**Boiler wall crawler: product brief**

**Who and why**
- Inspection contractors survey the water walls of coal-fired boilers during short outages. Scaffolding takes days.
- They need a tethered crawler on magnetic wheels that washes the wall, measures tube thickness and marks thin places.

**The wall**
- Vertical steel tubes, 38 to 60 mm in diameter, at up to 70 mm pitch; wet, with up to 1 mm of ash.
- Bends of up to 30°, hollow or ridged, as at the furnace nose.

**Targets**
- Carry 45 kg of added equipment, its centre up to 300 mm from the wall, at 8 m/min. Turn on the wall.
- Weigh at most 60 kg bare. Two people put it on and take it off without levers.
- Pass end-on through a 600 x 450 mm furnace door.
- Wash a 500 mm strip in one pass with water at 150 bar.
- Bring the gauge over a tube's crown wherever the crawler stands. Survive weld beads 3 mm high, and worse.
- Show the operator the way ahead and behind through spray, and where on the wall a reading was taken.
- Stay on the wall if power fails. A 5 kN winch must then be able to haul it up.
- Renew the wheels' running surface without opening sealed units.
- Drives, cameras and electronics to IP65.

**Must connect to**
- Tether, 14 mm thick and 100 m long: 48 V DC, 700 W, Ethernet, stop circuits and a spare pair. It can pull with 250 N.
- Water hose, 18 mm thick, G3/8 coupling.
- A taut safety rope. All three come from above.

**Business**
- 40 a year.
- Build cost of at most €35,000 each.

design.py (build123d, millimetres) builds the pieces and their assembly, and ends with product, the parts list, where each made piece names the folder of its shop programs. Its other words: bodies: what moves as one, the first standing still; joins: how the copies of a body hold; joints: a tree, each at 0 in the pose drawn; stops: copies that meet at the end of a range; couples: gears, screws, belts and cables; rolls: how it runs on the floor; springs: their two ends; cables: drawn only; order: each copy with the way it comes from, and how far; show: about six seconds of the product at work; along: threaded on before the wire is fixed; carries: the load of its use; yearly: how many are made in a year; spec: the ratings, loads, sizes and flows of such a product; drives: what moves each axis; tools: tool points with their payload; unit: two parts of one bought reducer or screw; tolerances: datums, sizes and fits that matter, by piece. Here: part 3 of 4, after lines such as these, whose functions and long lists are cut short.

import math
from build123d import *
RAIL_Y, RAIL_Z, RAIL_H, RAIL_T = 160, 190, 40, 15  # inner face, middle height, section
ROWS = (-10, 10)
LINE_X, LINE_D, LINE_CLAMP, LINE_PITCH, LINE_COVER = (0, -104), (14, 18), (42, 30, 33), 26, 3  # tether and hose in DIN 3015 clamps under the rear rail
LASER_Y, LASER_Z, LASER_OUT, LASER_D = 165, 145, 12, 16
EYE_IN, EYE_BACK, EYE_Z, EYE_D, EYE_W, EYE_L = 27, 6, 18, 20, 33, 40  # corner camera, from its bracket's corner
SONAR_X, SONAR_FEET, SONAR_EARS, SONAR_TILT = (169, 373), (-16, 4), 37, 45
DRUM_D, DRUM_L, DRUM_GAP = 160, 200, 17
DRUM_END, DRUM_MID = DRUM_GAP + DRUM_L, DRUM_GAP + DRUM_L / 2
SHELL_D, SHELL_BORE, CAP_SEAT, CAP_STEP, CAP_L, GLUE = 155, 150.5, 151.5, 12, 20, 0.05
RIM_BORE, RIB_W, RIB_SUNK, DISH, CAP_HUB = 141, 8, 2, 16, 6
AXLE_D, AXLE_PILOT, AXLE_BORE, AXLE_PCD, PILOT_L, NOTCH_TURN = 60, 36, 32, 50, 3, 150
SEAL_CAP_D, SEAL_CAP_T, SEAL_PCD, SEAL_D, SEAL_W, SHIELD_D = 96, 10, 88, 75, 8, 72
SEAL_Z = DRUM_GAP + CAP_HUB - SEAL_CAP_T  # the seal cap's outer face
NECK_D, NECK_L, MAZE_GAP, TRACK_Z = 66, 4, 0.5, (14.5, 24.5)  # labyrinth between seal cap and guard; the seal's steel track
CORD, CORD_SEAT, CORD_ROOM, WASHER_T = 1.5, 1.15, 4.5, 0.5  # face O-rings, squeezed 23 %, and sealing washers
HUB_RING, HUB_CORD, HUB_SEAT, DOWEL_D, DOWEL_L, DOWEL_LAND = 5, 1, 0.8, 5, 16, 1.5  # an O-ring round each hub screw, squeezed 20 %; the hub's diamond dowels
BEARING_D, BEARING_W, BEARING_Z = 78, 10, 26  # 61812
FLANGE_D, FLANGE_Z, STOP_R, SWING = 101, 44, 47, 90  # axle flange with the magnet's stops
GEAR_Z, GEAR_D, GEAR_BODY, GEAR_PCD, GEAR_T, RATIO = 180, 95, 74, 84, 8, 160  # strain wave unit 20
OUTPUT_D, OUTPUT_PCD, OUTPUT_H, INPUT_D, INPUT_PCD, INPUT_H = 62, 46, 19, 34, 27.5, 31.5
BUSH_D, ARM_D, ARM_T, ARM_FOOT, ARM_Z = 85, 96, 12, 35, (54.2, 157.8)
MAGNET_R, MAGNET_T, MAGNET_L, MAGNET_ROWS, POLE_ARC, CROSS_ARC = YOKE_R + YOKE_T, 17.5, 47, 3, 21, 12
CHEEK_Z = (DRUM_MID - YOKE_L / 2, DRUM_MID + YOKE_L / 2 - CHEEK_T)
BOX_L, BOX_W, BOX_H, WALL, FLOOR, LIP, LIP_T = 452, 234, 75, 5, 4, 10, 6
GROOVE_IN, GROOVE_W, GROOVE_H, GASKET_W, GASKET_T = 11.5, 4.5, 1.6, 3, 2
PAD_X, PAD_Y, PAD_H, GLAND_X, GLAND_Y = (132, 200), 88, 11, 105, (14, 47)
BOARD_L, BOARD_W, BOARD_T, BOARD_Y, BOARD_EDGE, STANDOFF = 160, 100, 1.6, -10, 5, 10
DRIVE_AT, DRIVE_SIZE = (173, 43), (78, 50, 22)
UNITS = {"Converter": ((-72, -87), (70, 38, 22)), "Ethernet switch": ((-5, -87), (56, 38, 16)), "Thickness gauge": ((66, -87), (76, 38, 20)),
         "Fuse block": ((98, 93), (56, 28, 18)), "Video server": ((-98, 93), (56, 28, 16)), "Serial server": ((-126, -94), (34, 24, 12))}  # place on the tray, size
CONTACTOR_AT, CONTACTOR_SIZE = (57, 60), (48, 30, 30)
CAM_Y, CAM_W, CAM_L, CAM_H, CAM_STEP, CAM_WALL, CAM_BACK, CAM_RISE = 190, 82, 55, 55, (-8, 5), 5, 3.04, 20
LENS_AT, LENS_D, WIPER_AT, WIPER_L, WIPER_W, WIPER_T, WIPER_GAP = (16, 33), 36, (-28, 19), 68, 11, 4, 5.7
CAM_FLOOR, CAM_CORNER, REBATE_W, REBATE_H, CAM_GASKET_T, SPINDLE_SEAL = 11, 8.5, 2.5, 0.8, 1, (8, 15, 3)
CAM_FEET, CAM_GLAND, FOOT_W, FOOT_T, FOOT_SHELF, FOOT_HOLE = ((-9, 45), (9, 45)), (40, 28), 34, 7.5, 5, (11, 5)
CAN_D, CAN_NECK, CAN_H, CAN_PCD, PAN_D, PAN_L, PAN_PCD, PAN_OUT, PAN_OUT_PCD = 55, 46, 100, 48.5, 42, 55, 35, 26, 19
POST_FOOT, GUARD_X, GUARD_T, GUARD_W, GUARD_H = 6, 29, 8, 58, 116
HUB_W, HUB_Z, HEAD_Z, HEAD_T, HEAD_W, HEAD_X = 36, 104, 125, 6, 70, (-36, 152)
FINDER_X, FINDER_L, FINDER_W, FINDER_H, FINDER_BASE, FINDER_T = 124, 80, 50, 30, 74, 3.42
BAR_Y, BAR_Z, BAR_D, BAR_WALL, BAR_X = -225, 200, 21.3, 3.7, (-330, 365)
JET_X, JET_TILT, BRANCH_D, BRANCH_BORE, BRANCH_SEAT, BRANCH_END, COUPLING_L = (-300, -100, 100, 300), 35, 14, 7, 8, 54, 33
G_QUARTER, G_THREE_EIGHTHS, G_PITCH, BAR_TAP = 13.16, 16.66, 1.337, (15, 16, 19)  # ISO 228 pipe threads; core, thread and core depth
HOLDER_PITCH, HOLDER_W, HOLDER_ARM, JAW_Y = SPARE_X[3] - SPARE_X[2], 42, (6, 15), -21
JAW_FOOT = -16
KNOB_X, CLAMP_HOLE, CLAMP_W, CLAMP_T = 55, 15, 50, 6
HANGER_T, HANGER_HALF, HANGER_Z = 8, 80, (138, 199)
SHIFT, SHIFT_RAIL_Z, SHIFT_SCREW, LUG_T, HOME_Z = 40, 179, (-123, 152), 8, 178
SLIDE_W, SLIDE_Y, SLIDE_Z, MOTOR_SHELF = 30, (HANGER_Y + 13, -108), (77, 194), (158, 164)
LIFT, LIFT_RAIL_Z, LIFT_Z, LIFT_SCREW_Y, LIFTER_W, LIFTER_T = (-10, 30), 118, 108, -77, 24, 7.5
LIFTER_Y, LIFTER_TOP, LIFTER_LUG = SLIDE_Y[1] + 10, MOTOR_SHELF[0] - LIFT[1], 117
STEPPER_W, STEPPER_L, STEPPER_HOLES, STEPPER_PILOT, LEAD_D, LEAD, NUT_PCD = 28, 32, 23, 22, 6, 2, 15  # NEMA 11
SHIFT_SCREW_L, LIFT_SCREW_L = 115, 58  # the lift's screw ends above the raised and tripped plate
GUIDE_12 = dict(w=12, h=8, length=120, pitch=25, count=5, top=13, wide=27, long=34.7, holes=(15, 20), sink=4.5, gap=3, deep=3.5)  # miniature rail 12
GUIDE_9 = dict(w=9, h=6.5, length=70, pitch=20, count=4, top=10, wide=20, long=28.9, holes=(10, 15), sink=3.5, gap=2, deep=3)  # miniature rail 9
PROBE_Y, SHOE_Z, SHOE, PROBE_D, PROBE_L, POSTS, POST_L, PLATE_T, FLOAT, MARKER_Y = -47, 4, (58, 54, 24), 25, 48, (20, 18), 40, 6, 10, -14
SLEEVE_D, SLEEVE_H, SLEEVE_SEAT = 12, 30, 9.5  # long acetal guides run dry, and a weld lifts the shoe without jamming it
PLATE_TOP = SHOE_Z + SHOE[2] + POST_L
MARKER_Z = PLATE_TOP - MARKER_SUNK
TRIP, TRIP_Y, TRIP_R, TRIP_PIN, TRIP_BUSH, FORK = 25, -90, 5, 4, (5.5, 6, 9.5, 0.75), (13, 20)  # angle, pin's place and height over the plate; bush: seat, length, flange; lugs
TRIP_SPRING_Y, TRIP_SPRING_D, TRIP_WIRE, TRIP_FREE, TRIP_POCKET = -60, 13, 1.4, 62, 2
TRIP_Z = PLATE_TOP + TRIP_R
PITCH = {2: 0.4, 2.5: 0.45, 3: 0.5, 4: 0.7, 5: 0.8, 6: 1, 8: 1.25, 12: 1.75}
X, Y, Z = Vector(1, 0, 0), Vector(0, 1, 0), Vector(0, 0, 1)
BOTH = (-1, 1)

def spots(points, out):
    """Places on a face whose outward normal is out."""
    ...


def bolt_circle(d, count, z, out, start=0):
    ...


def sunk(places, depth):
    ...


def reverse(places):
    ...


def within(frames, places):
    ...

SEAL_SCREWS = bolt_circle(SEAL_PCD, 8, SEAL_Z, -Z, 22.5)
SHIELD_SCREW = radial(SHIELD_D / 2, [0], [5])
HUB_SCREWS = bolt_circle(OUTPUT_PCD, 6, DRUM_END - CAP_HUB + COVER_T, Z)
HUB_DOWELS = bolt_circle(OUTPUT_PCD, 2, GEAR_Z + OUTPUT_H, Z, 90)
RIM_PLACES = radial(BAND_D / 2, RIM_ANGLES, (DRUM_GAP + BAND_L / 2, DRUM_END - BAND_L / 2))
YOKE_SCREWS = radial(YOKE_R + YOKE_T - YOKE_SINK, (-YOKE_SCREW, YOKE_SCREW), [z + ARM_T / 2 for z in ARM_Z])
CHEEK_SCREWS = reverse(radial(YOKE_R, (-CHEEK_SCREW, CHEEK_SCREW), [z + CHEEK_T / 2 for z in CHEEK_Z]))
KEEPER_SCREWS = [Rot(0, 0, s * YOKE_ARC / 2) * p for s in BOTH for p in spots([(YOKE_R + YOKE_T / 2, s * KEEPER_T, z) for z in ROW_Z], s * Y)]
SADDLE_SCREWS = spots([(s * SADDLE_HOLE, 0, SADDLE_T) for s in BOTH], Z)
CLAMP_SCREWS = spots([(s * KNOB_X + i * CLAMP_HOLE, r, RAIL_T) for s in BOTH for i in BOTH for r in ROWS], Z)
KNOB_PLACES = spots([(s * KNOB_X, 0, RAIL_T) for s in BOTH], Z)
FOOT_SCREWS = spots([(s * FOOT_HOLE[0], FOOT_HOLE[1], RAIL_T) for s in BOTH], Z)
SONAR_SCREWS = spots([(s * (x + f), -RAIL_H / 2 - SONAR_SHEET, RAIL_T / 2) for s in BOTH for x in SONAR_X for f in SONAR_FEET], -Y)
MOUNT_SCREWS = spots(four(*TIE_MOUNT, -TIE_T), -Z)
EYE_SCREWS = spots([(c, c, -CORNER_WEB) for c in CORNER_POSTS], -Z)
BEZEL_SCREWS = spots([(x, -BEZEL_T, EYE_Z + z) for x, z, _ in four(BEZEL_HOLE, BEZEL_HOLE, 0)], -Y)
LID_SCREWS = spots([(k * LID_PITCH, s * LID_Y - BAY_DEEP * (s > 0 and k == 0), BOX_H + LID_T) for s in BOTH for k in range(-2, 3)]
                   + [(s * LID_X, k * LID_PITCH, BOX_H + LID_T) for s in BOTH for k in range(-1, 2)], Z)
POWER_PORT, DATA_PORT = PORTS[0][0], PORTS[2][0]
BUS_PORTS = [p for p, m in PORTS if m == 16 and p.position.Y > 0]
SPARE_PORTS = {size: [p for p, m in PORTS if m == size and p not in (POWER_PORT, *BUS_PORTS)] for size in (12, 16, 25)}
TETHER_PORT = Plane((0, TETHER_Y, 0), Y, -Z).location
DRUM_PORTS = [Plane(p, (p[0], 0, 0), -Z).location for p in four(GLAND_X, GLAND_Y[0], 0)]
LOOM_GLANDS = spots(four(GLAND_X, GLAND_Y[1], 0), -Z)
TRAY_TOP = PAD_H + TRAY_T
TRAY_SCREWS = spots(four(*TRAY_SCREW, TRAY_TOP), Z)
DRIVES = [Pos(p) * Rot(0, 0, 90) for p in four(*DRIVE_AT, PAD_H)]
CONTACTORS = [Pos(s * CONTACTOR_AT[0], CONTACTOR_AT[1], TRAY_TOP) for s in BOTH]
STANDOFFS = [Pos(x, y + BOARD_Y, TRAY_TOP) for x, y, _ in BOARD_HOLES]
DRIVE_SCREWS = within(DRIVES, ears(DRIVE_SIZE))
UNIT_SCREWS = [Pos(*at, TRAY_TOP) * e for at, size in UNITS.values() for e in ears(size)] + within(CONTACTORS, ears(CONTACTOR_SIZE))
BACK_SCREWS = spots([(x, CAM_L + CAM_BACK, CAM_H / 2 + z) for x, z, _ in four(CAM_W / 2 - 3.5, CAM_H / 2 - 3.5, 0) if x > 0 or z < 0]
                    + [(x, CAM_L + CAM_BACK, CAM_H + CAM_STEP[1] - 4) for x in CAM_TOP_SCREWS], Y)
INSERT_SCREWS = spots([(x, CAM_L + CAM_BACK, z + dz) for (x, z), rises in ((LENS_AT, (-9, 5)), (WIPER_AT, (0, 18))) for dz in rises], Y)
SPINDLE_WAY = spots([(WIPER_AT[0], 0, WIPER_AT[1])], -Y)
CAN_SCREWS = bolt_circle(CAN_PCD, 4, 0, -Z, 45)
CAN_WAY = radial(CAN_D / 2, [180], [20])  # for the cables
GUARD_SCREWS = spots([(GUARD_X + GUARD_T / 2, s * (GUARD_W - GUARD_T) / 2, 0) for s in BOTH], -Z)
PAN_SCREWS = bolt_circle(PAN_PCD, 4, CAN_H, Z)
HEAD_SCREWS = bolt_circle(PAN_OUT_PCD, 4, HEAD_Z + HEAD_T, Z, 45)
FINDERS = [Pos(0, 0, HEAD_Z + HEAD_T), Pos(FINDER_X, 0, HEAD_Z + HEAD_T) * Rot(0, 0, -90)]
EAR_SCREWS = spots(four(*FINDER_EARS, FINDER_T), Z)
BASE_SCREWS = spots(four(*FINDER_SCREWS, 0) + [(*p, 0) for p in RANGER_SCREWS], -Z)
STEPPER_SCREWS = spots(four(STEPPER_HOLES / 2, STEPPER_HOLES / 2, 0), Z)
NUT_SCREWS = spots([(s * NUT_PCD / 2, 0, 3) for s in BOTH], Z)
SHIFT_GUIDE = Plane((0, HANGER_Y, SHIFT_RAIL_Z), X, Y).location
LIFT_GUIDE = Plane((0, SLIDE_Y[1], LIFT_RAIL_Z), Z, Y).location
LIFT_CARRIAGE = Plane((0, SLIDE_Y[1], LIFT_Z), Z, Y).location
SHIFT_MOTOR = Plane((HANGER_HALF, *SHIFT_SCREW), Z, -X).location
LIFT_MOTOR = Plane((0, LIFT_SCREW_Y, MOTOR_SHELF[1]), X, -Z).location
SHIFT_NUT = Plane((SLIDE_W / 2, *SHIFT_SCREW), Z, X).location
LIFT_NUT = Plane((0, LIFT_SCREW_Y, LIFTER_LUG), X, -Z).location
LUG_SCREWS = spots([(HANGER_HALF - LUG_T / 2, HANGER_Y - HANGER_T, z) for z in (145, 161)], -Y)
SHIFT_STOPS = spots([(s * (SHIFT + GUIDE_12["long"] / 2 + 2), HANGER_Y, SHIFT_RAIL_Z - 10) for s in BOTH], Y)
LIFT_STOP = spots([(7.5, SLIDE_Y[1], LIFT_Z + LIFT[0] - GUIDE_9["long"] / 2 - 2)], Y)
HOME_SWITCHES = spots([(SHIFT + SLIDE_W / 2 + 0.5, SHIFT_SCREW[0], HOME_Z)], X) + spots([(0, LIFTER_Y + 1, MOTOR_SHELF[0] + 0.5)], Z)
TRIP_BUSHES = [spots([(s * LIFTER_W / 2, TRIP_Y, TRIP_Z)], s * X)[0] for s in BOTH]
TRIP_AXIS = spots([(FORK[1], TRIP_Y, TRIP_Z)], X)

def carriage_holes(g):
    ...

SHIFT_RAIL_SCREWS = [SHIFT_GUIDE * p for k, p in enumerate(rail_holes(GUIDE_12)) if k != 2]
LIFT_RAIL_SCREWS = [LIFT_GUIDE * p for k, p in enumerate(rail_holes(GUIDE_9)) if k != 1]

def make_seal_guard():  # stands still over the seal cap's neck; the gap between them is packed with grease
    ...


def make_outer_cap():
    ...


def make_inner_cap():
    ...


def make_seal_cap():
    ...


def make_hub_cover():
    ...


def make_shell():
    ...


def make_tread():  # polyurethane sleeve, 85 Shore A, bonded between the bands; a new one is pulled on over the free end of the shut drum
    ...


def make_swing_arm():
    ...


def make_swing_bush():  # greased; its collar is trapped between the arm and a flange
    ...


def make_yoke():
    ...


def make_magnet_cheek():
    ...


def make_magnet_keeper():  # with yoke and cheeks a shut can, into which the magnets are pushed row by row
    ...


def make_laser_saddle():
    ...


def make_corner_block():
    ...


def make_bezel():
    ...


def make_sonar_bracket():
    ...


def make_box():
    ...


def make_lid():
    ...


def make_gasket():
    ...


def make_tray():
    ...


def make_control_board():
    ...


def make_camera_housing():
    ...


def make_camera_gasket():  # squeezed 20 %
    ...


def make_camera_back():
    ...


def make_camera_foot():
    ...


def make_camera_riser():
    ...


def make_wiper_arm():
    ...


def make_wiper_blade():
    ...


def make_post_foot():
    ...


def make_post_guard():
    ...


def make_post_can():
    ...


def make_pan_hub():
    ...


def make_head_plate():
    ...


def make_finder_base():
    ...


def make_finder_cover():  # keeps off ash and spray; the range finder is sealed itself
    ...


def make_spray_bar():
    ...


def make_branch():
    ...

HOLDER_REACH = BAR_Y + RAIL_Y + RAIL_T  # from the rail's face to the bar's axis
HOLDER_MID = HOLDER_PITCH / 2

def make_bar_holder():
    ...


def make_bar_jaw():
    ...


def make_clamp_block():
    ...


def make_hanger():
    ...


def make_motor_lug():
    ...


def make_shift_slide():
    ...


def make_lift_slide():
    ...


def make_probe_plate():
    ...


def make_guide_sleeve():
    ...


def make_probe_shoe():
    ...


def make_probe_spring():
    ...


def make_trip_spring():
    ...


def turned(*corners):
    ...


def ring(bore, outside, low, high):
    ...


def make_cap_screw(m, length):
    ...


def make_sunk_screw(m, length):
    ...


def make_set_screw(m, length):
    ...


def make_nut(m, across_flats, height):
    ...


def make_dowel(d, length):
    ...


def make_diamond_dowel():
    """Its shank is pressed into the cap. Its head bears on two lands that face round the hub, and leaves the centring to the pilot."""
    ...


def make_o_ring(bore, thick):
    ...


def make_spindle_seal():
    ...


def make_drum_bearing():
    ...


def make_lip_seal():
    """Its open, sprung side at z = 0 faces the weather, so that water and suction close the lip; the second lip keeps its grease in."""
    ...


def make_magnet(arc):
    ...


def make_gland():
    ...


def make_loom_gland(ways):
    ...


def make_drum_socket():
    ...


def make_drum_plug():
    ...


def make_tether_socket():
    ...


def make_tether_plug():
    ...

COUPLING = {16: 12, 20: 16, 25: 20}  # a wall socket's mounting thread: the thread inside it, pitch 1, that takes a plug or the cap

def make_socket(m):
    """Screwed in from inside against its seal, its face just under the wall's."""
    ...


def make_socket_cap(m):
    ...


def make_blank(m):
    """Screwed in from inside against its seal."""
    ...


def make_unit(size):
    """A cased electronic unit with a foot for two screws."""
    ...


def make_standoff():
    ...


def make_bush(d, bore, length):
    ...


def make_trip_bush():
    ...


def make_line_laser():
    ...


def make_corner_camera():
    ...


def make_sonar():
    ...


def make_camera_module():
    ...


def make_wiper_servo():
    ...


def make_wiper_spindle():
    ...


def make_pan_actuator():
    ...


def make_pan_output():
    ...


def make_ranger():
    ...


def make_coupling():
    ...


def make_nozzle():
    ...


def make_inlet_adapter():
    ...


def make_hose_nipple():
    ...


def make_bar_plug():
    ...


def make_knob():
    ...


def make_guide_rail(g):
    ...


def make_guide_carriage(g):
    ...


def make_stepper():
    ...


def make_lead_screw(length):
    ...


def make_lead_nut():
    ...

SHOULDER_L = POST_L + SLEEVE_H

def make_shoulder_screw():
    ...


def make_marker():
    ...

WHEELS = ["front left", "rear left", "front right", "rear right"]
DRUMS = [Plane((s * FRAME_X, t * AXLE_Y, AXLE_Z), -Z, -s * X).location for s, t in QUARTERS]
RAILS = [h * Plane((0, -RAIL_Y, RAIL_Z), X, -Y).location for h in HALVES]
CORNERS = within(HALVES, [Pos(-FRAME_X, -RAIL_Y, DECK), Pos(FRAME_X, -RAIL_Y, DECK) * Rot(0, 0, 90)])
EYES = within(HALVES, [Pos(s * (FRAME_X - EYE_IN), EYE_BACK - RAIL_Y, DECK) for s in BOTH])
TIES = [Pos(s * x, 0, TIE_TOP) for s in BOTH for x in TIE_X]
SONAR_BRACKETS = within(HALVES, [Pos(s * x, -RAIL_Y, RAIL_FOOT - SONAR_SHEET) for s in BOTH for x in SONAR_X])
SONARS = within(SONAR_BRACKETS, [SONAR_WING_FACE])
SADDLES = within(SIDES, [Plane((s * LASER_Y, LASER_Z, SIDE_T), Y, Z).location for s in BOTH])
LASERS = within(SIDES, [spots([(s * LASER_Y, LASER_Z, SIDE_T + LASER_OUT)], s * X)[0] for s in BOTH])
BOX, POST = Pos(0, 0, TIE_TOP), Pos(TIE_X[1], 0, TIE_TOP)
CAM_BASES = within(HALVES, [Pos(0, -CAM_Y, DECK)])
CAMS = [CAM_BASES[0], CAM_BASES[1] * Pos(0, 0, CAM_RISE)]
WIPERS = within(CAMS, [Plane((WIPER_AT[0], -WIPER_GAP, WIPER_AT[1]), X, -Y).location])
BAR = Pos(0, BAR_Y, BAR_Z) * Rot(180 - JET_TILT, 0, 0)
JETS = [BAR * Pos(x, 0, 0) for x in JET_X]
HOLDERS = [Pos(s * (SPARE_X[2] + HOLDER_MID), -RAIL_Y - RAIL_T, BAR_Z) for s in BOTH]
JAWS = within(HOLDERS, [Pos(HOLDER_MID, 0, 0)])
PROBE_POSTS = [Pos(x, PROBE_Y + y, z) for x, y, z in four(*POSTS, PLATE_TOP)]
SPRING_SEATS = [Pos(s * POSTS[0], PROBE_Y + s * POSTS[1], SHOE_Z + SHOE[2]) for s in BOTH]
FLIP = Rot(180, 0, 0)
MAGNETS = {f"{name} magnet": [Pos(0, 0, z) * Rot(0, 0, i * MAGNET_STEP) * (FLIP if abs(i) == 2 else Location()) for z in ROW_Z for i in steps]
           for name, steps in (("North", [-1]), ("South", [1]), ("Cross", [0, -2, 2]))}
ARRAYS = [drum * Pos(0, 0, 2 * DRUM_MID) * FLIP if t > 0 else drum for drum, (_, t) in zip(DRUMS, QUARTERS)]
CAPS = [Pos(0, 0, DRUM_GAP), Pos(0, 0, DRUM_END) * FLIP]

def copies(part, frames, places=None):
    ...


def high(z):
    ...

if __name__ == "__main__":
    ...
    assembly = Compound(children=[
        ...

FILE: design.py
        *copies(make_swing_arm(), DRUMS, [Pos(0, 0, z) for z in ARM_Z]),  # Swing arm
        *copies(make_swing_bush(), DRUMS, [Pos(0, 0, ARM_Z[0]), Pos(0, 0, ARM_Z[1] + ARM_T) * FLIP]),  # Swing bush
        *copies(make_dowel(5, 20), DRUMS, [Pos(STOP_R, 0, ARM_Z[0] + ARM_T - 20)]),  # Stop pin
        *copies(make_yoke(), DRUMS),  # Yoke
        *copies(make_sunk_screw(4, 12), DRUMS, YOKE_SCREWS),  # Yoke screw
        *copies(make_magnet(POLE_ARC), ARRAYS, MAGNETS["North magnet"]),  # North magnet
        *copies(make_magnet(CROSS_ARC), ARRAYS, MAGNETS["Cross magnet"]),  # Cross magnet
        *copies(make_magnet(POLE_ARC), ARRAYS, MAGNETS["South magnet"]),  # South magnet
        *copies(make_magnet_cheek(), DRUMS, [Pos(0, 0, z) for z in CHEEK_Z]),  # Magnet cheek
        *copies(make_sunk_screw(3, 12), DRUMS, CHEEK_SCREWS),  # Cheek screw
        *copies(make_magnet_keeper(), DRUMS),  # Magnet keeper
        *copies(make_cap_screw(2, 4), DRUMS, KEEPER_SCREWS),  # Keeper screw
        *copies(make_outer_cap(), DRUMS, CAPS[:1]),  # Outer cap
        *copies(make_inner_cap(), DRUMS, CAPS[1:]),  # Inner cap
        *copies(make_o_ring(SHELL_BORE - 4.5, 2.5), DRUMS, within(CAPS, high(CAP_STEP + 3.75))),  # Cap seal
        *copies(make_hub_cover(), DRUMS, high(DRUM_END - CAP_HUB)),  # Hub cover
        *copies(make_o_ring(HUB_RING, HUB_CORD), DRUMS, bolt_circle(OUTPUT_PCD, 6, GEAR_Z + OUTPUT_H + HUB_SEAT / 2, Z)),  # Hub seal
        *copies(make_diamond_dowel(), DRUMS, sunk(HUB_DOWELS, DOWEL_L / 2)),  # Hub dowel
        *copies(make_cap_screw(4, 22), DRUMS, HUB_SCREWS),  # Hub screw
        *copies(make_shell(), DRUMS),  # Shell
        *copies(make_tread(), DRUMS),  # Tread
        *copies(make_sunk_screw(4, 10), DRUMS, RIM_PLACES),  # Rim screw
        *copies(make_drum_bearing()[0], DRUMS, high(BEARING_Z)),  # Drum bearing inner ring
        *copies(make_drum_bearing()[1], DRUMS, high(BEARING_Z)),  # Drum bearing outer ring
        *copies(ring(AXLE_D - 0.05, AXLE_D + 0.5, *TRACK_Z), DRUMS),  # Seal track
        *copies(make_seal_cap(), DRUMS, high(SEAL_Z)),  # Seal cap
        *copies(make_lip_seal(), DRUMS, high(DRUM_GAP + CAP_HUB - SEAL_W)),  # Lip seal
        *copies(make_o_ring(SEAL_D, CORD), DRUMS, high(DRUM_GAP + CAP_HUB - CORD_SEAT / 2)),  # Face seal
        *copies(make_cap_screw(4, 16), DRUMS, SEAL_SCREWS),  # Seal screw
        *copies(make_seal_guard(), DRUMS),  # Seal guard
        *copies(make_set_screw(4, 5), DRUMS, sunk(SHIELD_SCREW, (SHIELD_D - AXLE_D) / 2 - 5)),  # Seal guard screw
        *copies(make_laser_saddle(), SADDLES),  # Laser saddle
        *copies(make_cap_screw(4, 12), SADDLES, SADDLE_SCREWS),  # Saddle screw
        *copies(make_line_laser(), LASERS),  # Line laser
        *copies(make_set_screw(3, 4), SADDLES, high(2 * LASER_OUT)),  # Laser screw
        *copies(make_corner_block(), EYES),  # Corner block
        *copies(make_cap_screw(3, 10), CORNERS, EYE_SCREWS),  # Corner block screw
        *copies(make_corner_camera(), EYES, spots([(0, 0, EYE_Z)], -Y)),  # Corner camera
        *copies(make_o_ring(EYE_D, CORD), EYES, spots([(0, 3 + CORD_SEAT / 2, EYE_Z)], -Y)),  # Collar ring
        *copies(make_bezel(), EYES),  # Bezel
        *copies(make_sunk_screw(3, 8), EYES, BEZEL_SCREWS),  # Bezel screw
        *copies(make_sonar_bracket(), SONAR_BRACKETS),  # Sonar bracket
        *copies(make_cap_screw(4, 10), RAILS, SONAR_SCREWS),  # Sonar bracket screw
        *copies(make_sonar(), SONARS),  # Sonar
        *copies(make_cap_screw(3, 6), SONARS, [Pos(s * SONAR_EARS, 0, 3) for s in BOTH]),  # Sonar screw
        BOX * make_box(),  # Box-1
        *copies(make_cap_screw(4, 16), [TIES[0], TIES[2], TIES[3]], MOUNT_SCREWS),  # Mount screw
        BOX * Pos(0, 0, BOX_H - GROOVE_H) * make_gasket(),  # Gasket-1
        BOX * Pos(0, 0, BOX_H) * make_lid(),  # Lid-1
        *copies(make_sunk_screw(4, 10), [BOX], LID_SCREWS),  # Lid screw
        BOX * POWER_PORT * make_socket(25),  # Power socket-1
        BOX * POWER_PORT * make_socket_cap(25),  # Power cap-1
        BOX * DATA_PORT * make_socket(20),  # Data socket-1
        BOX * DATA_PORT * make_socket_cap(20),  # Data cap-1
        *copies(make_socket(16), [BOX], BUS_PORTS),  # Bus socket
        *copies(make_socket_cap(16), [BOX], BUS_PORTS),  # Bus cap
        *copies(make_blank(12), [BOX], SPARE_PORTS[12]),  # Small blank
        *copies(make_blank(16), [BOX], SPARE_PORTS[16]),  # Middle blank
        *copies(make_blank(25), [BOX], SPARE_PORTS[25]),  # Large blank
        BOX * TETHER_PORT * make_tether_socket(),  # Tether socket-1
        BOX * TETHER_PORT * make_tether_plug(),  # Tether plug-1
        *copies(make_drum_socket(), [BOX], DRUM_PORTS),  # Drum socket
        *copies(make_drum_plug(), [BOX], DRUM_PORTS),  # Drum plug
        *copies(make_loom_gland(5), [BOX], LOOM_GLANDS[:2]),  # Left loom gland
        *copies(make_loom_gland(6), [BOX], LOOM_GLANDS[2:]),  # Right loom gland
        BOX * Pos(0, 0, PAD_H) * make_tray(),  # Tray-1
        *copies(make_unit(DRIVE_SIZE), [BOX], DRIVES),  # Servo drive
        *copies(make_cap_screw(3, 8), [BOX], TRAY_SCREWS + DRIVE_SCREWS),  # Pad screw
        BOX * Pos(*UNITS["Converter"][0], TRAY_TOP) * make_unit(UNITS["Converter"][1]),  # Converter-1
        BOX * Pos(*UNITS["Ethernet switch"][0], TRAY_TOP) * make_unit(UNITS["Ethernet switch"][1]),  # Ethernet switch-1
        BOX * Pos(*UNITS["Thickness gauge"][0], TRAY_TOP) * make_unit(UNITS["Thickness gauge"][1]),  # Thickness gauge-1
        BOX * Pos(*UNITS["Fuse block"][0], TRAY_TOP) * make_unit(UNITS["Fuse block"][1]),  # Fuse block-1
        BOX * Pos(*UNITS["Video server"][0], TRAY_TOP) * make_unit(UNITS["Video server"][1]),  # Video server-1
        BOX * Pos(*UNITS["Serial server"][0], TRAY_TOP) * make_unit(UNITS["Serial server"][1]),  # Serial server-1

        *copies(make_unit(CONTACTOR_SIZE), [BOX], CONTACTORS),  # Contactor
        *copies(make_cap_screw(3, 6), [BOX], UNIT_SCREWS),  # Unit screw
        *copies(make_standoff(), [BOX], STANDOFFS),  # Standoff
        BOX * Pos(0, BOARD_Y, TRAY_TOP + STANDOFF) * make_control_board(),  # Control board-1
        *copies(make_cap_screw(3, 6), [BOX], sunk(STANDOFFS, -STANDOFF - BOARD_T)),  # Board screw
        *copies(make_camera_foot(), CAM_BASES),  # Camera foot
        *copies(make_cap_screw(5, 22), RAILS, FOOT_SCREWS),  # Foot screw
        CAM_BASES[1] * make_camera_riser(),  # Camera riser-1
        *copies(make_camera_housing(), CAMS),  # Camera housing
        *copies(make_cap_screw(4, 10), CAM_BASES[:1], spots([(*p, -FOOT_SHELF) for p in CAM_FEET], -Z)),  # Front camera screw
        *copies(make_cap_screw(4, 30), CAM_BASES[1:], spots([(*p, -FOOT_SHELF) for p in CAM_FEET], -Z)),  # Rear camera screw
        *copies(turned((0, -2), (LENS_D, -2), (LENS_D, 0), (0, 0)), CAMS, spots([(LENS_AT[0], 0, LENS_AT[1])], -Y)),  # Camera window
        *copies(make_camera_back(), CAMS),  # Camera back
        *copies(make_camera_gasket(), CAMS, [Pos(0, CAM_L - (REBATE_H + CAM_GASKET_T) / 2, 0)]),  # Camera gasket
        *copies(ring(3.2, 7, 0, WASHER_T), CAMS, INSERT_SCREWS),  # Back washer
        *copies(make_cap_screw(3, 8), CAMS, BACK_SCREWS + sunk(INSERT_SCREWS, -WASHER_T)),  # Back screw
        *copies(make_spindle_seal(), CAMS, SPINDLE_WAY),  # Spindle seal
        *copies(make_camera_module(), CAMS),  # Camera module
        *copies(make_gland(), CAMS, spots([(CAM_W / 2, *CAM_GLAND)], X)),  # Camera gland
        *copies(make_wiper_servo(), CAMS),  # Wiper servo
        *copies(make_wiper_spindle(), WIPERS),  # Wiper spindle
        *copies(make_wiper_arm(), WIPERS),  # Wiper arm
        *copies(make_wiper_blade(), WIPERS, [Plane.XZ.offset(WIPER_W / 2).location]),  # Wiper blade
        *copies(make_cap_screw(2.5, 6), WIPERS, high(WIPER_T)),  # Wiper screw
        POST * make_post_foot(),  # Post foot-1
        POST * Pos(GUARD_X, 0, POST_FOOT) * make_post_guard(),  # Post guard-1
        *copies(make_cap_screw(4, 12), [POST], GUARD_SCREWS),  # Guard screw
        POST * make_post_can(),  # Post can-1
        *copies(make_sunk_screw(3, 10), [POST], CAN_SCREWS + PAN_SCREWS),  # Can screw
        POST * CAN_WAY[0] * make_bush(14, 10, 6),  # Can bush-1
        POST * Pos(0, 0, CAN_H - 6) * make_pan_actuator(),  # Pan actuator-1
        POST * Pos(0, 0, CAN_H - 6) * make_pan_output(),  # Pan output-1
        POST * make_pan_hub(),  # Pan hub-1
        POST * make_head_plate(),  # Head plate-1
        *copies(make_sunk_screw(3, 35), [POST], HEAD_SCREWS),  # Head screw
        *copies(make_finder_base(), [POST], FINDERS),  # Finder base
        *copies(make_bush(9, 6.5, 5.5), [POST], sunk(FINDERS, -FINDER_T)),  # Finder bush
        *copies(make_finder_cover(), [POST], sunk(FINDERS, -FINDER_T)),  # Finder cover
        *copies(make_ranger(), [POST], sunk(FINDERS, -FINDER_T)),  # Range finder
        *copies(turned((0, -2), (20, -2), (20, 0), (0, 0)), [POST], within(FINDERS, spots([(0, FINDER_L / 2, FINDER_T + FINDER_H / 2 - 1)], Y))),  # Finder window
        *copies(make_sunk_screw(3, 8), [POST], within(FINDERS, BASE_SCREWS)),  # Base screw
        *copies(make_cap_screw(3, 8), [POST], within(FINDERS, EAR_SCREWS)),  # Finder screw
        BAR * make_spray_bar(),  # Spray bar-1
        *copies(make_branch(), JETS),  # Branch
        *copies(make_coupling(), JETS, high(BRANCH_END)),  # Coupling
        *copies(make_nozzle(), JETS, high(BRANCH_END + COUPLING_L)),  # Nozzle
        BAR * spots([(BAR_X[0] + 4, 0, 0)], -X)[0] * make_bar_plug(),  # Bar plug-1
        BAR * spots([(BAR_X[1], 0, 0)], X)[0] * make_inlet_adapter(),  # Inlet adapter-1
        BAR * spots([(BAR_X[1] + 20, 0, 0)], X)[0] * make_hose_nipple(),  # Hose nipple-1
        *copies(make_bar_holder(), HOLDERS),  # Bar holder
        *copies(make_cap_screw(5, 22), HOLDERS, spots([(s * HOLDER_MID, RAIL_T, RAIL_Z + r - BAR_Z) for s in BOTH for r in ROWS], Y)),  # Holder screw
        *copies(make_bar_jaw(), JAWS),  # Bar jaw
        *copies(make_cap_screw(6, 30), JAWS, spots([(0, JAW_Y, JAW_FOOT)], -Z)),  # Jaw screw
        *copies(make_set_screw(4, 4), JAWS, [Pos(0, HOLDER_REACH, BAR_D / 2 + 4)]),  # Aim screw
        *copies(make_clamp_block(), [Pos(s * KNOB_X, CLAMP_T / 2 - RAIL_Y, RAIL_Z) * Rot(0, 0, 90 - 90 * s) for s in BOTH]),  # Clamp block
        *copies(make_cap_screw(4, 20), RAILS[:1], CLAMP_SCREWS),  # Clamp screw
        *copies(make_knob(), RAILS[:1], KNOB_PLACES),  # Knob
        make_hanger(),  # Hanger-1
        SHIFT_GUIDE * make_guide_rail(GUIDE_12),  # Shift rail-1
        SHIFT_GUIDE * make_guide_carriage(GUIDE_12),  # Shift carriage-1
        *copies(make_cap_screw(3, 10), SHIFT_RAIL_SCREWS),  # Shift rail screw
        *copies(make_dowel(4, 16), sunk(SHIFT_STOPS, HANGER_T)),  # Shift stop
        make_motor_lug(),  # Motor lug-1
        *copies(make_cap_screw(4, 14), LUG_SCREWS),  # Lug screw
        SHIFT_MOTOR * make_stepper(),  # Shift motor-1
        SHIFT_MOTOR * make_lead_screw(SHIFT_SCREW_L),  # Shift lead screw-1
        SHIFT_NUT * make_lead_nut(),  # Shift nut-1
        *copies(make_cap_screw(2.5, 12), [SHIFT_MOTOR], sunk(STEPPER_SCREWS, -LUG_T)),  # Shift motor screw
        make_shift_slide(),  # Shift slide-1
        *copies(make_cap_screw(3, 20), [SHIFT_GUIDE], sunk(carriage_holes(GUIDE_12), -17)),  # Shift slide screw
        LIFT_GUIDE * make_guide_rail(GUIDE_9),  # Lift rail-1
        LIFT_CARRIAGE * make_guide_carriage(GUIDE_9),  # Lift carriage-1
        *copies(make_cap_screw(3, 8), LIFT_RAIL_SCREWS),  # Lift rail screw
        *copies(make_dowel(4, 12), sunk(LIFT_STOP, 6)),  # Lift stop
        LIFT_MOTOR * make_stepper(),  # Lift motor-1
        LIFT_MOTOR * make_lead_screw(LIFT_SCREW_L),  # Lift lead screw-1
        LIFT_NUT * make_lead_nut(),  # Lift nut-1
        *copies(make_cap_screw(2.5, 10), [LIFT_MOTOR], sunk(STEPPER_SCREWS, MOTOR_SHELF[0] - MOTOR_SHELF[1])),  # Lift motor screw
        *copies(make_cap_screw(3, 8), [SHIFT_NUT, LIFT_NUT], NUT_SCREWS),  # Nut screw
        *copies(make_dowel(5, 25), HOME_SWITCHES),  # Home switch
        *copies(make_nut(5, 8, 2.5), [Pos(HANGER_HALF - LUG_T - 2.5, SHIFT_SCREW[0], HOME_Z) * Rot(0, 90, 0), Pos(0, LIFTER_Y + 1, MOTOR_SHELF[1])]),  # Switch nut
        make_lift_slide(),  # Lift slide-1
        *copies(make_cap_screw(3, 10), [LIFT_CARRIAGE], sunk(carriage_holes(GUIDE_9), -LIFTER_T)),  # Lift slide screw
        make_probe_plate(),  # Probe plate-1
        Pos(0, PROBE_Y, PLATE_TOP) * make_bush(10, 7, PLATE_T),  # Probe bush-1
        *copies(make_trip_bush(), TRIP_BUSHES),  # Trip bush
        *copies(make_dowel(TRIP_PIN, 2 * FORK[1]), reverse(TRIP_AXIS)),  # Trip pin
        Pos(0, TRIP_SPRING_Y, TRIP_Z) * make_trip_spring(),  # Trip spring-1
        Pos(0, MARKER_Y, MARKER_Z) * make_marker(),  # Marker-1
        Pos(0, PROBE_Y, SHOE_Z) * make_probe_shoe(),  # Probe shoe-1
        Pos(0, PROBE_Y, SHOE_Z) * turned((0, 0), (PROBE_D, 0, 1), (PROBE_D, PROBE_L, 1), (0, PROBE_L)),  # Probe-1
        *copies(make_set_screw(5, 12), spots([(0, PROBE_Y + PROBE_D / 2 + 12, SHOE_Z + SHOE[2] / 2)], Y)),  # Probe screw
        *copies(make_guide_sleeve(), PROBE_POSTS),  # Guide sleeve
        *copies(make_shoulder_screw(), sunk(PROBE_POSTS, -SLEEVE_H)),  # Probe post
        *copies(make_probe_spring(), SPRING_SEATS),  # Probe spring
    ])


# ---- Pieces
ALU, SHEET, STEEL = "aluminium 6061-T6", "aluminium 5052-H32", "stainless steel 304"
BRIGHT, GREY, BLACK, YELLOW = "aluminium", "#4a4a4c anodised aluminium", "#262628 anodised aluminium", "#d2a10c plastic"
MADE = {
    "Rail": (ALU, BRIGHT), "Side frame": (ALU, GREY), "Corner bracket": (ALU, BRIGHT), "Tie bracket": (ALU, BRIGHT), "Tie": (ALU, GREY),
    "Handle block": (ALU, GREY), "Handle": (ALU, GREY), "Laser saddle": (ALU, BRIGHT), "Corner block": (ALU, GREY), "Bezel": (SHEET, GREY), "Sonar bracket": (SHEET, BRIGHT),
    "Axle": ("aluminium 7075-T6", BRIGHT), "Motor housing": (ALU, BRIGHT), "Rotor shaft": ("stainless steel 303", "stainless steel"), "Encoder plate": (SHEET, BRIGHT),
    "Swing arm": (ALU, BRIGHT), "Swing bush": ("acetal (POM)", "white plastic"), "Yoke": ("mild steel S235", "nickel"),
    "Magnet cheek": (ALU, BRIGHT), "Magnet keeper": (STEEL, "stainless steel"), "Gland plate": (ALU, BRIGHT), "Seal guard": (ALU, BRIGHT),
    "Outer cap": (ALU, BLACK), "Inner cap": (ALU, BLACK), "Seal cap": (ALU, "#c4a0a0 anodised aluminium"), "Hub cover": (ALU, GREY),
    "Shell": ("aluminium 7075-T6", "#d2a10c paint"), "Tread": ("TPU", YELLOW),  # only the bands beside the tread are painted
    "Box": (ALU, GREY), "Lid": (ALU, "#58585a anodised aluminium"), "Gasket": ("silicone", "black rubber"), "Tray": (SHEET, BRIGHT), "Control board": ("FR4", "green plastic"),
    "Camera housing": (ALU, BLACK), "Camera back": (SHEET, BLACK), "Camera foot": (ALU, BLACK), "Camera riser": (ALU, BLACK), "Wiper arm": (ALU, BRIGHT),
    "Wiper blade": ("rubber EPDM", "black rubber"), "Camera gasket": ("silicone", "black rubber"),
    "Post foot": (ALU, BRIGHT), "Post guard": (ALU, BRIGHT), "Post can": (ALU, BRIGHT), "Pan hub": (ALU, BRIGHT), "Head plate": (ALU, BRIGHT),
    "Finder base": (SHEET, BLACK), "Finder cover": (ALU, BLACK),
    "Spray bar": (STEEL, "stainless steel"), "Branch": (STEEL, "stainless steel"), "Bar holder": (ALU, BRIGHT), "Bar jaw": (ALU, BRIGHT),
    "Clamp block": (ALU, BRIGHT), "Hanger": (ALU, GREY), "Motor lug": (ALU, GREY), "Shift slide": (ALU, GREY), "Lift slide": (ALU, GREY), "Probe plate": (ALU, GREY),
    "Probe shoe": ("acetal (POM)", "#1c1c1c plastic"), "Guide sleeve": ("acetal (POM)", "#1c1c1c plastic"),
    "Probe spring": (STEEL, "stainless steel"), "Trip spring": (STEEL, "stainless steel")}
STANDARD = {
    "ISO4762 M2x4": ["Keeper screw"], "ISO4762 M2.5x5": ["Encoder screw"], "ISO4762 M2.5x6": ["Wiper screw"], "ISO4762 M2.5x10": ["Lift motor screw"], "ISO4762 M2.5x12": ["Shift motor screw"],
    "ISO4762 M3x6": ["Sonar screw", "Unit screw", "Board screw"], "ISO4762 M3x8": ["Pad screw", "Back screw", "Finder screw", "Lift rail screw", "Nut screw", "Gland plate screw"],
    "ISO4762 M3x10": ["Corner block screw", "Shift rail screw", "Lift slide screw"], "ISO4762 M3x14": ["Reducer screw"], "ISO4762 M3x20": ["Shift slide screw"],
    "ISO4762 M3x25": ["Rotor screw"], "ISO4762 M3x35": ["Brake screw"], "ISO4762 M4x10": ["Sonar bracket screw", "Front camera screw"],
    "ISO4762 M4x12": ["Saddle screw", "Guard screw"], "ISO4762 M4x14": ["Lug screw"], "ISO4762 M4x16": ["Housing screw", "Seal screw", "Mount screw"],
    "ISO4762 M4x20": ["Clamp screw"], "ISO4762 M4x22": ["Hub screw"],
    "ISO4762 M4x30": ["Rear camera screw"], "ISO4762 M5x16": ["Tie screw"], "ISO4762 M5x22": ["Rail screw", "Foot screw", "Holder screw"],
    "ISO4762 M5x25": ["Side screw"], "ISO4762 M5x30": ["Axle screw"], "ISO4762 M6x30": ["Jaw screw"], "ISO4762 M6x35": ["Handle screw"],
    "ISO4762 M6x40": ["Block bolt"], "ISO4762 M6x50": ["Tether screw"], "ISO10642 M3x8": ["Bezel screw", "Base screw"], "ISO10642 M3x10": ["Can screw"],
    "ISO10642 M3x12": ["Cheek screw"], "ISO10642 M3x35": ["Head screw"], "ISO10642 M4x10": ["Rim screw", "Lid screw"], "ISO10642 M4x12": ["Yoke screw"], "ISO4026 M3x4": ["Laser screw"],
    "ISO4026 M4x4": ["Aim screw"], "ISO4026 M4x5": ["Seal guard screw"], "ISO4026 M5x12": ["Probe screw"], "ISO4032 M6": ["Block nut", "Handle nut"],
    "ISO2338 4x40": ["Trip pin"],
    "ISO2338 4x12": ["Axle dowel", "Lift stop"], "ISO2338 4x16": ["Shift stop"], "GLAND M12": ["Axle gland", "Camera gland"], "NYLON M3": ["Back washer"],
    "ORING 146x2.5": ["Cap seal"], "ORING 75x1.5": ["Face seal"], "ORING 32x1.5": ["Gland plate seal"], "ORING 5x1": ["Hub seal"], "ORING 20x1.5": ["Collar ring"],
    "BEARING 6800": ["Tail bearing inner ring", "Tail bearing outer ring"]}


def bought(name, material, finish, grams, *threads):
    return {"bought": name, "material": material, "finish": finish, "grams": grams, **({"threads": [t for group in threads for t in group]} if threads else {})}


def thread(places, d, depth, pitch=None, male=False):
    return [{"male": male, "d": d, "pitch": pitch or PITCH[d], "from": p.position, "to": (p * Pos(0, 0, -depth)).position} for p in places]


def stud(d, low, top=0, pitch=None):
    return thread(high(top), d, top - low, pitch, True)


def socket(m, use):
    return bought(f"keyed panel socket, M{COUPLING[m]} x 1 coupling, rear mount M{m} x 1.5 with seal, IP67, {use}", "nickel-plated brass, nylon", GREEN, m,
                  stud(m, -WALL, -1, 1.5), thread(high(-1), COUPLING[m], 12, 1))


REDUCER = "strain wave reducer, hollow unit size 20, 160 to 1, 40 N m, six output threads and two pin holes"
MOTOR = "frameless torque motor 60 x 10, bore 33, 0.5 N m, 48 V, Hall sensors"
BRAKE = "spring-applied brake 0.5 N m, 24 V 6 W, bore 6, 46 x 27, flange"
ENCODER = "optical kit encoder 26 mm, bore 6, 2500 lines, 5 V"
BEARING = "sealed thin section ball bearing 61812-2RS, 60 x 78 x 10"
SERVO = "sealed micro servo 5 V, 0.3 N m, splined output"
PAN = "hollow-shaft servo actuator 42 mm, 24 V 10 W, 1.8 N m, absolute encoder, IP65"
SHIFTER, LIFTER = [f"lead screw stepper motor 11 x 32, 1 A, IP65, Tr6 x 2, {n} long" for n in (SHIFT_SCREW_L, LIFT_SCREW_L)]
RAIL_12, RAIL_9 = [f"profile rail and carriage miniature {g['w']}, stainless, {g['length']} long" for g in (GUIDE_12, GUIDE_9)]
HYBRID = "M23, 2 poles 48 V 30 A, 6 signals and Ethernet, IP67"
GREEN, DARK = "#0c5a14 plastic", "#101210 plastic"
BOUGHT = {
    "Reducer housing": bought(REDUCER, "alloy steel", "grey steel", 938),
    "Reducer output": bought(REDUCER, "bearing steel", "bright steel", 276, thread(bolt_circle(OUTPUT_PCD, 6, OUTPUT_H, Z), 4, 8.5)),
    "Reducer input": bought(REDUCER, "alloy steel", "bright steel", 120, thread(bolt_circle(INPUT_PCD, 6, -INPUT_H, -Z), 3, 5)),
    "Motor stator": bought(MOTOR, "laminated silicon steel, potted copper", "copper", 140), "Motor rotor": bought(MOTOR, "steel ring with neodymium magnets", "nickel", 54),
    "Brake": bought(BRAKE, "mild steel S235", "zinc steel", 190), "Brake disc": bought(BRAKE, "steel hub, lined disc", "black plastic", 15),
    "Encoder": bought(ENCODER, "PBT", "black plastic", 8), "Code disc": bought(ENCODER, "aluminium", BRIGHT, 2),
    "Drum bearing inner ring": bought(BEARING, "bearing steel", "ground steel", 49), "Drum bearing outer ring": bought(BEARING, "bearing steel", "ground steel", 55),
    "Lip seal": bought("rotary shaft seal 60 x 75 x 8, type AS, nbr, stainless spring", "rubber", "black rubber", 28),
    "Seal track": bought("thin shaft wear sleeve for a 60 shaft, 10 wide, stainless, hard-coated and ground", "stainless steel", "ground steel", 4),
    "Lead connector": bought("keyed latching plug and socket, 3 poles 14 A and 13 signals, crimp contacts", "PBT", "black plastic", 5),
    "Spindle seal": bought("rotary shaft seal 8 x 15 x 3, springless, nbr", "rubber", "black rubber", 1),
    "Hub dowel": bought("hardened diamond dowel pin 5 x 16, shank m6, relieved head g6, steel", "hardened steel", "ground steel", 2.1),
    "Trip bush": bought("flanged plain bush 4 x 5.5 x 6, flange 9.5, plastic", "filled pa6 with solid lubricant", "dark grey plastic", 0.15),
    "Stop pin": bought("hardened dowel pin 5 m6 x 20, steel, ISO 8734", "hardened steel", "ground steel", 3),
    "Key": bought("parallel key DIN 6885 A 2 x 2 x 8", "steel C45", "bright steel", 0.2),
    **{f"{name} magnet": bought(f"neodymium arc magnet N50SH, R{MAGNET_R:g} x {MAGNET_T} x {MAGNET_L}, {arc} degrees, {poles}, north side marked, nickel-plated", "neodymium", "nickel", grams)
       for name, arc, poles, grams in (("North", POLE_ARC, "north outward", 148), ("Cross", CROSS_ARC, "magnetised along the arc", 84), ("South", POLE_ARC, "south outward", 148))},
    "Cable clip": bought("cable clip 18 with M4 stud, opens and latches", "PA6", "black plastic", 1.5, stud(4, 0, 6)),
    **{f"{place} bush": bought(f"push-in cable grommet for a {d} hole", "rubber", "black rubber", 0.5) for place, d in (("Can", 14), ("Finder", 9), ("Probe", 10))},
    **{f"{line} clamp": bought(f"two-bolt clamp DIN 3015-1 size 2 for {d}, ribbed, with cover plate", "PP, stainless steel", "black plastic", 50) for line, d in zip(("Tether", "Hose"), LINE_D)},
    "Line laser": bought("line laser module 16 mm, 24 V 0.5 W, IP67, moulded lead", "aluminium", "#e4e4e4 paint", 25),
    "Corner camera": bought("bullet camera 20 mm, analogue video, 5 V 1 W, IP68", "aluminium", "#e8920f paint", 35),
    "Sonar": bought("ultrasonic range sensor, two heads, 5 V, RS-485, IP67", "ABS", "#2a2a2c plastic", 35),
    "Power socket": socket(25, "48 V 4 A"), "Data socket": socket(20, "Ethernet"), "Bus socket": socket(16, "CAN and 24 V 0.5 A"),
    **{f"{use} cap": bought(f"screw cap M{COUPLING[m]} x 1 for a panel socket, IP67", "PA6", GREEN, m / 12, stud(COUPLING[m], -7, -1, 1)) for use, m in (("Power", 25), ("Data", 20), ("Bus", 16))},
    **{f"{size} blank": bought(f"blanking plug M{m} x 1.5 with seal, IP68", "PA6", DARK, m / 6, stud(m, -WALL, -1, 1.5)) for size, m in (("Small", 12), ("Middle", 16), ("Large", 25))},
    "Tether socket": bought(f"keyed panel socket {HYBRID}, M25 x 1.5 mount", "nickel-plated brass, nylon", "nickel", 55, stud(25, -9, 0, 1.5), stud(23, 6, 17, 1)),
    "Tether plug": bought(f"keyed elbow plug {HYBRID}", "nickel-plated zinc, nylon", "nickel", 110, thread(high(17.5), 23, 11.5, 1)),
    **{f"{side} loom gland": bought(f"cable gland M25 x 1.5, slit insert for {ways} cables of 3 to 3.8", "PA6", "black plastic", 18, stud(25, -7, 0, 1.5))
       for side, ways in (("Left", 5), ("Right", 6))},
    "Drum socket": bought("keyed panel socket M15, 3 poles 14 A and 13 signals, IP67, M16 x 1.5 mount", "nickel-plated brass, nylon", "nickel", 18, stud(16, -9, 0, 1.5), stud(15, 4, 11, 1)),
    "Drum plug": bought("keyed elbow plug M15, 3 poles 14 A and 13 signals, IP67", "nylon", "black plastic", 22, thread(high(11.5), 15, 7.5, 1)),
    "Servo drive": bought("brushless servo drive 48 V, 10 A, 20 A peak, CANopen", "aluminium", "#20304a paint", 110),
    "Converter": bought("DC-DC converter 48 V to 24 V, 150 W", "aluminium", BRIGHT, 110),
    "Ethernet switch": bought("Ethernet switch, 8 ports, 24 V 4 W", "aluminium", BLACK, 50),
    "Video server": bought("video encoder, 4 analogue inputs to Ethernet, 24 V 4 W", "aluminium", BLACK, 40),
    "Serial server": bought("serial device server, 3.3 V UART to Ethernet, 24 V 1 W", "aluminium", BLACK, 15),
    "Thickness gauge": bought("electromagnetic acoustic pulser and receiver, 24 V 6 W, Ethernet", "aluminium", BRIGHT, 90),
    "Fuse block": bought("distribution block with 25 A, 5 A and 4 A fuses, 58 V", "PA6", "#c0281e plastic", 40),
    "Contactor": bought("DC contactor 60 V 40 A, coil 24 V 2 W, auxiliary contact 24 V 5 A and mirror contact", "PBT", "black plastic", 70),
    "Standoff": bought("hexagon standoff M3 x 10, male and female", "brass", "brass", 2, stud(3, -6), thread(high(STANDOFF), 3, 6)),
    "Camera window": bought("toughened glass window 36 x 2", "glass", "#3c3c40 plastic", 5), "Finder window": bought("toughened glass window 20 x 2", "glass", "clear", 1.6),
    "Camera module": bought("network camera module 28 mm with lens, 24 V 2 W", "aluminium", "black plastic", 40, thread(sunk(INSERT_SCREWS[:2], CAM_BACK), 3, 7)),
    "Wiper servo": bought(SERVO, "aluminium", "black plastic", 28, thread(sunk(INSERT_SCREWS[2:], CAM_BACK), 3, 7)),
    "Wiper spindle": bought(SERVO, "aluminium", "#5a1a78 paint", 2, thread(high(2.4), 2.5, 8.4)),
    "Pan actuator": bought(PAN, "aluminium, steel", BLACK, 210, thread(bolt_circle(PAN_PCD, 4, 0, Z), 3, 6)),
    "Pan output": bought(PAN, "steel", "bright steel", 50, thread(bolt_circle(PAN_OUT_PCD, 4, 10, Z, 45), 3, 10)),
    "Range finder": bought("laser distance module 100 m, 24 V 1.5 W, RS-485, IP67", "aluminium", "black plastic", 30, thread(BASE_SCREWS[4:], 3, 6)),
    "Coupling": bought("hexagon coupling G1/4, female both ends", "brass", "#cdb85a paint", 45, thread(high(COUPLING_L), G_QUARTER, COUPLING_L, G_PITCH)),
    "Nozzle": bought("flat jet nozzle G1/4, 1.2 mm, 250 bar", "stainless steel", "stainless steel", 26, stud(G_QUARTER, -10, 0, G_PITCH)),
    "Bar plug": bought("socket plug G3/8", "stainless steel", "grey steel", 14, stud(G_THREE_EIGHTHS, -10, 0, G_PITCH)),
    "Inlet adapter": bought("hexagon adapter G3/8, male to female", "brass", "#e0b818 paint", 85, stud(G_THREE_EIGHTHS, -12, 0, G_PITCH), thread(high(20), G_THREE_EIGHTHS, 14, G_PITCH)),
    "Hose nipple": bought("quick coupling nipple G3/8, 250 bar", "stainless steel", "#ececec paint", 70, stud(G_THREE_EIGHTHS, -12, 0, G_PITCH)),
    "Knob": bought("knurled thumb screw M8 x 30, head 30", "stainless steel", "stainless steel", 90, stud(8, -30)),
    "Shift rail": bought(RAIL_12, "stainless steel", "ground steel", 78), "Lift rail": bought(RAIL_9, "stainless steel", "ground steel", 27),
    "Shift carriage": bought(RAIL_12, "stainless steel", "ground steel", 34, thread(carriage_holes(GUIDE_12), 3, GUIDE_12["deep"])),
    "Lift carriage": bought(RAIL_9, "stainless steel", "ground steel", 16, thread(carriage_holes(GUIDE_9), 3, GUIDE_9["deep"])),
    "Shift motor": bought(SHIFTER, "laminated steel", "black paint", 110, thread(STEPPER_SCREWS, 2.5, 4.5)),
    "Lift motor": bought(LIFTER, "laminated steel", "black paint", 110, thread(STEPPER_SCREWS, 2.5, 4.5)),
    "Shift lead screw": bought(SHIFTER, "stainless steel", "stainless steel", 25, stud(LEAD_D, 3, SHIFT_SCREW_L, LEAD)),
    "Lift lead screw": bought(LIFTER, "stainless steel", "stainless steel", 16, stud(LEAD_D, 3, LIFT_SCREW_L, LEAD)),
    "Shift nut": bought(SHIFTER, "bronze", "brass", 9, thread(high(3), LEAD_D, 10, LEAD)), "Lift nut": bought(LIFTER, "bronze", "brass", 9, thread(high(3), LEAD_D, 10, LEAD)),
    "Home switch": bought("inductive proximity switch M5 x 0.5, 24 V, NPN open collector, range 1 mm on all metals", "stainless steel", "stainless steel", 4, stud(5, 0, 25, 0.5)),
    "Switch nut": bought("thin lock nut M5 x 0.5", "stainless steel", "stainless steel", 0.6, thread(high(2.5), 5, 2.5, 0.5)),
    "Marker": bought("paint marking valve 24 V 3 W with 20 ml cartridge", "aluminium", GREY, 80, stud(12, -10, 0, 1.5)),
    "Probe": bought("electromagnetic acoustic thickness probe 25 x 48", "stainless steel", "#8c8884 paint", 130),
    "Probe post": bought("shoulder screw 6 x 70, M5, stainless", "stainless steel", "grey steel", 19, stud(5, -SHOULDER_L - 9.5, -SHOULDER_L))}
PIECES = {**{name: {"folder": name.lower().replace(" ", "_"), "material": material, "finish": finish} for name, (material, finish) in MADE.items()},
          **{name: {"bought": size, "material": "stainless steel A2", "finish": "chrome"} if size.startswith("ISO") else {"bought": size} for size, names in STANDARD.items() for name in names},
          **BOUGHT}
for name in ("Axle screw", "Housing screw", "Reducer screw", "Hub screw"):  # these clamp the flanges that carry a drum's torque, metal on metal
    PIECES[name]["material"] = "alloy steel 12.9, zinc flake"
PIECES["Branch"]["threads"] = stud(G_QUARTER, BRANCH_END + 3, BRANCH_END + 12, G_PITCH)


# ---- Bodies and joins
def some(name, unit, each=1):
    """The copies of a piece that belong to one of several like units."""
    return [f"{name}-{unit * each + k + 1}" for k in range(each)]


def first(name, count=1):
    return some(name, 0, count)


def kit(unit, counts):
    return [copy for name, each in counts.items() for copy in some(name, unit, each)]


DRUM_KIT = {"Shell": 1, "Tread": 1, "Outer cap": 1, "Inner cap": 1, "Cap seal": 2, "Seal cap": 1, "Lip seal": 1, "Hub cover": 1, "Rim screw": 12, "Seal screw": 8,
            "Hub screw": 6, "Hub dowel": 2, "Hub seal": 6, "Face seal": 1, "Reducer output": 1, "Drum bearing outer ring": 1}
ROTOR_KIT = {"Rotor shaft": 1, "Reducer input": 1, "Motor rotor": 1, "Rotor screw": 6, "Key": 1, "Brake disc": 1, "Code disc": 1, "Tail bearing inner ring": 1}
MAGNET_KIT = {"Swing arm": 2, "Swing bush": 2, "Yoke": 1, "Yoke screw": 4, "Stop pin": 1, "Magnet cheek": 2, "Cheek screw": 4, "Magnet keeper": 1, "Keeper screw": 6,
              **{name: len(places) for name, places in MAGNETS.items()}}
WIPER_KIT = {"Wiper spindle": 1, "Wiper arm": 1, "Wiper blade": 1, "Wiper screw": 1}
BODIES = {"frame": ["Rail-1"],
          **{f"{wheel} {part}": kit(k, parts) for k, wheel in enumerate(WHEELS) for part, parts in (("drum", DRUM_KIT), ("rotor", ROTOR_KIT), ("magnet", MAGNET_KIT))},
          "shift slide": kit(0, {"Shift slide": 1, "Shift carriage": 1, "Shift slide screw": 4, "Shift nut": 1, "Nut screw": 2, "Lift rail": 1, "Lift rail screw": 3, "Lift stop": 1,
                                 "Lift motor": 1, "Lift motor screw": 4}) + ["Home switch-2", "Switch nut-2"],
          "shift screw": ["Shift lead screw-1"], "lift screw": ["Lift lead screw-1"],
          "lift slide": kit(0, {"Lift slide": 1, "Lift carriage": 1, "Lift slide screw": 4, "Lift nut": 1, "Trip bush": 2}) + some("Nut screw", 1, 2),
          "probe plate": kit(0, {"Probe plate": 1, "Trip pin": 1, "Marker": 1, "Probe bush": 1, "Guide sleeve": 4}),
          "probe": kit(0, {"Probe shoe": 1, "Probe": 1, "Probe screw": 1, "Probe post": 4}),
          "head": kit(0, {"Pan hub": 1, "Pan output": 1, "Head plate": 1, "Head screw": 4, "Finder base": 2, "Finder cover": 2, "Range finder": 2, "Finder window": 2,
                          "Finder bush": 2, "Base screw": 12, "Finder screw": 8}),
          "front wiper": kit(0, WIPER_KIT), "rear wiper": kit(1, WIPER_KIT)}


def pairs(a, b, how, count, each=1):
    return [[copy, f"{b}-{k + 1}", how] for k in range(count) for copy in some(a, k, each)]


# Round seats are bonded with retaining compound, magnets with epoxy, treads with polyurethane adhesive, windows, blades and connectors with silicone.
# Every screw and nut is set with medium threadlocker, every pipe thread with anaerobic sealant.
JOINS = (pairs("Motor stator", "Motor housing", "glue", 4) + pairs("Motor rotor", "Rotor shaft", "glue", 4) + pairs("Key", "Rotor shaft", "press", 4)
         + pairs("Code disc", "Rotor shaft", "glue", 4) + pairs("Tail bearing inner ring", "Rotor shaft", "press", 4)
         + pairs("Drum bearing outer ring", "Outer cap", "glue", 4) + pairs("Spindle seal", "Camera housing", "press", 2) + pairs("Lip seal", "Seal cap", "press", 4)
         + pairs("Guide sleeve", "Probe plate", "press", 1, 4) + pairs("Trip bush", "Lift slide", "press", 1, 2) + pairs("Trip pin", "Probe plate", "press", 1)
         + pairs("Hub dowel", "Inner cap", "press", 4, 2) + pairs("Seal track", "Axle", "press", 4) + pairs("Lead connector", "Gland plate", "glue", 4)
         + pairs("Axle dowel", "Axle", "press", 4) + pairs("Tread", "Shell", "glue", 4) + pairs("Swing bush", "Swing arm", "press", 8)
         + [join for name, places in MAGNETS.items() for join in pairs(name, "Yoke", "glue", 4, len(places))]
         + [[f"Stop pin-{k + 1}", f"Swing arm-{2 * k + 1}", "press"] for k in range(4)]
         + pairs("Camera window", "Camera housing", "glue", 2) + pairs("Finder window", "Finder cover", "glue", 2) + pairs("Wiper blade", "Wiper arm", "glue", 2)
         + pairs("Can bush", "Post can", "press", 1) + pairs("Finder bush", "Finder base", "press", 2) + pairs("Probe bush", "Probe plate", "press", 1)
         + pairs("Branch", "Spray bar", "weld", 1, 4) + pairs("Shift stop", "Hanger", "press", 1, 2) + pairs("Lift stop", "Shift slide", "press", 1))  # the welds are TIG fillets


def joint(name, kind, on, moves, at, axis, **more):
    return {"name": name, "type": kind, "on": on, "moves": moves, "at": at, "axis": axis, **more}


def way(place, direction=Z):
    return (place * Pos(direction)).position - place.position


HUBS = [(d * Pos(0, 0, DRUM_MID)).position for d in DRUMS]
JOINTS = [*[joint(f"{wheel} {part}", "hinge", "frame", f"{wheel} {part}", at, X) for wheel, at in zip(WHEELS, HUBS) for part in ("drum", "rotor")],
          *[joint(f"{wheel} swivel", "hinge", "frame", f"{wheel} magnet", at, X, range=[-SWING, SWING], holds_by="load") for wheel, at in zip(WHEELS, HUBS)],
          joint("probe shift", "slide", "frame", "shift slide", SHIFT_GUIDE.position, X, range=[-SHIFT, SHIFT]),
          joint("shift screw", "hinge", "frame", "shift screw", SHIFT_MOTOR.position, X),
          joint("probe lift", "slide", "shift slide", "lift slide", LIFT_CARRIAGE.position, Z, range=LIFT),
          joint("lift screw", "hinge", "shift slide", "lift screw", LIFT_MOTOR.position, Z),
          joint("probe trip", "hinge", "lift slide", "probe plate", [0, TRIP_Y, TRIP_Z], X, range=[0, TRIP]),
          joint("probe float", "slide", "probe plate", "probe", [0, PROBE_Y, PLATE_TOP], Z, range=[0, FLOAT]),
          joint("head pan", "hinge", "frame", "head", (POST * Pos(0, 0, HUB_Z)).position, Z, range=[-170, 170]),
          *[joint(name, "hinge", "frame", name, w.position, way(w), range=[-5, 50]) for name, w in zip(("front wiper", "rear wiper"), WIPERS)]]


# ---- Order of assembly
def put(names, side=None, travel=60):
    return {"put": names} if side is None else {"put": names, "from": side, "travel": travel}


def aside(name, steps, side, travel):
    return [{"group": name, "steps": steps}, put(["@" + name], side, travel)]
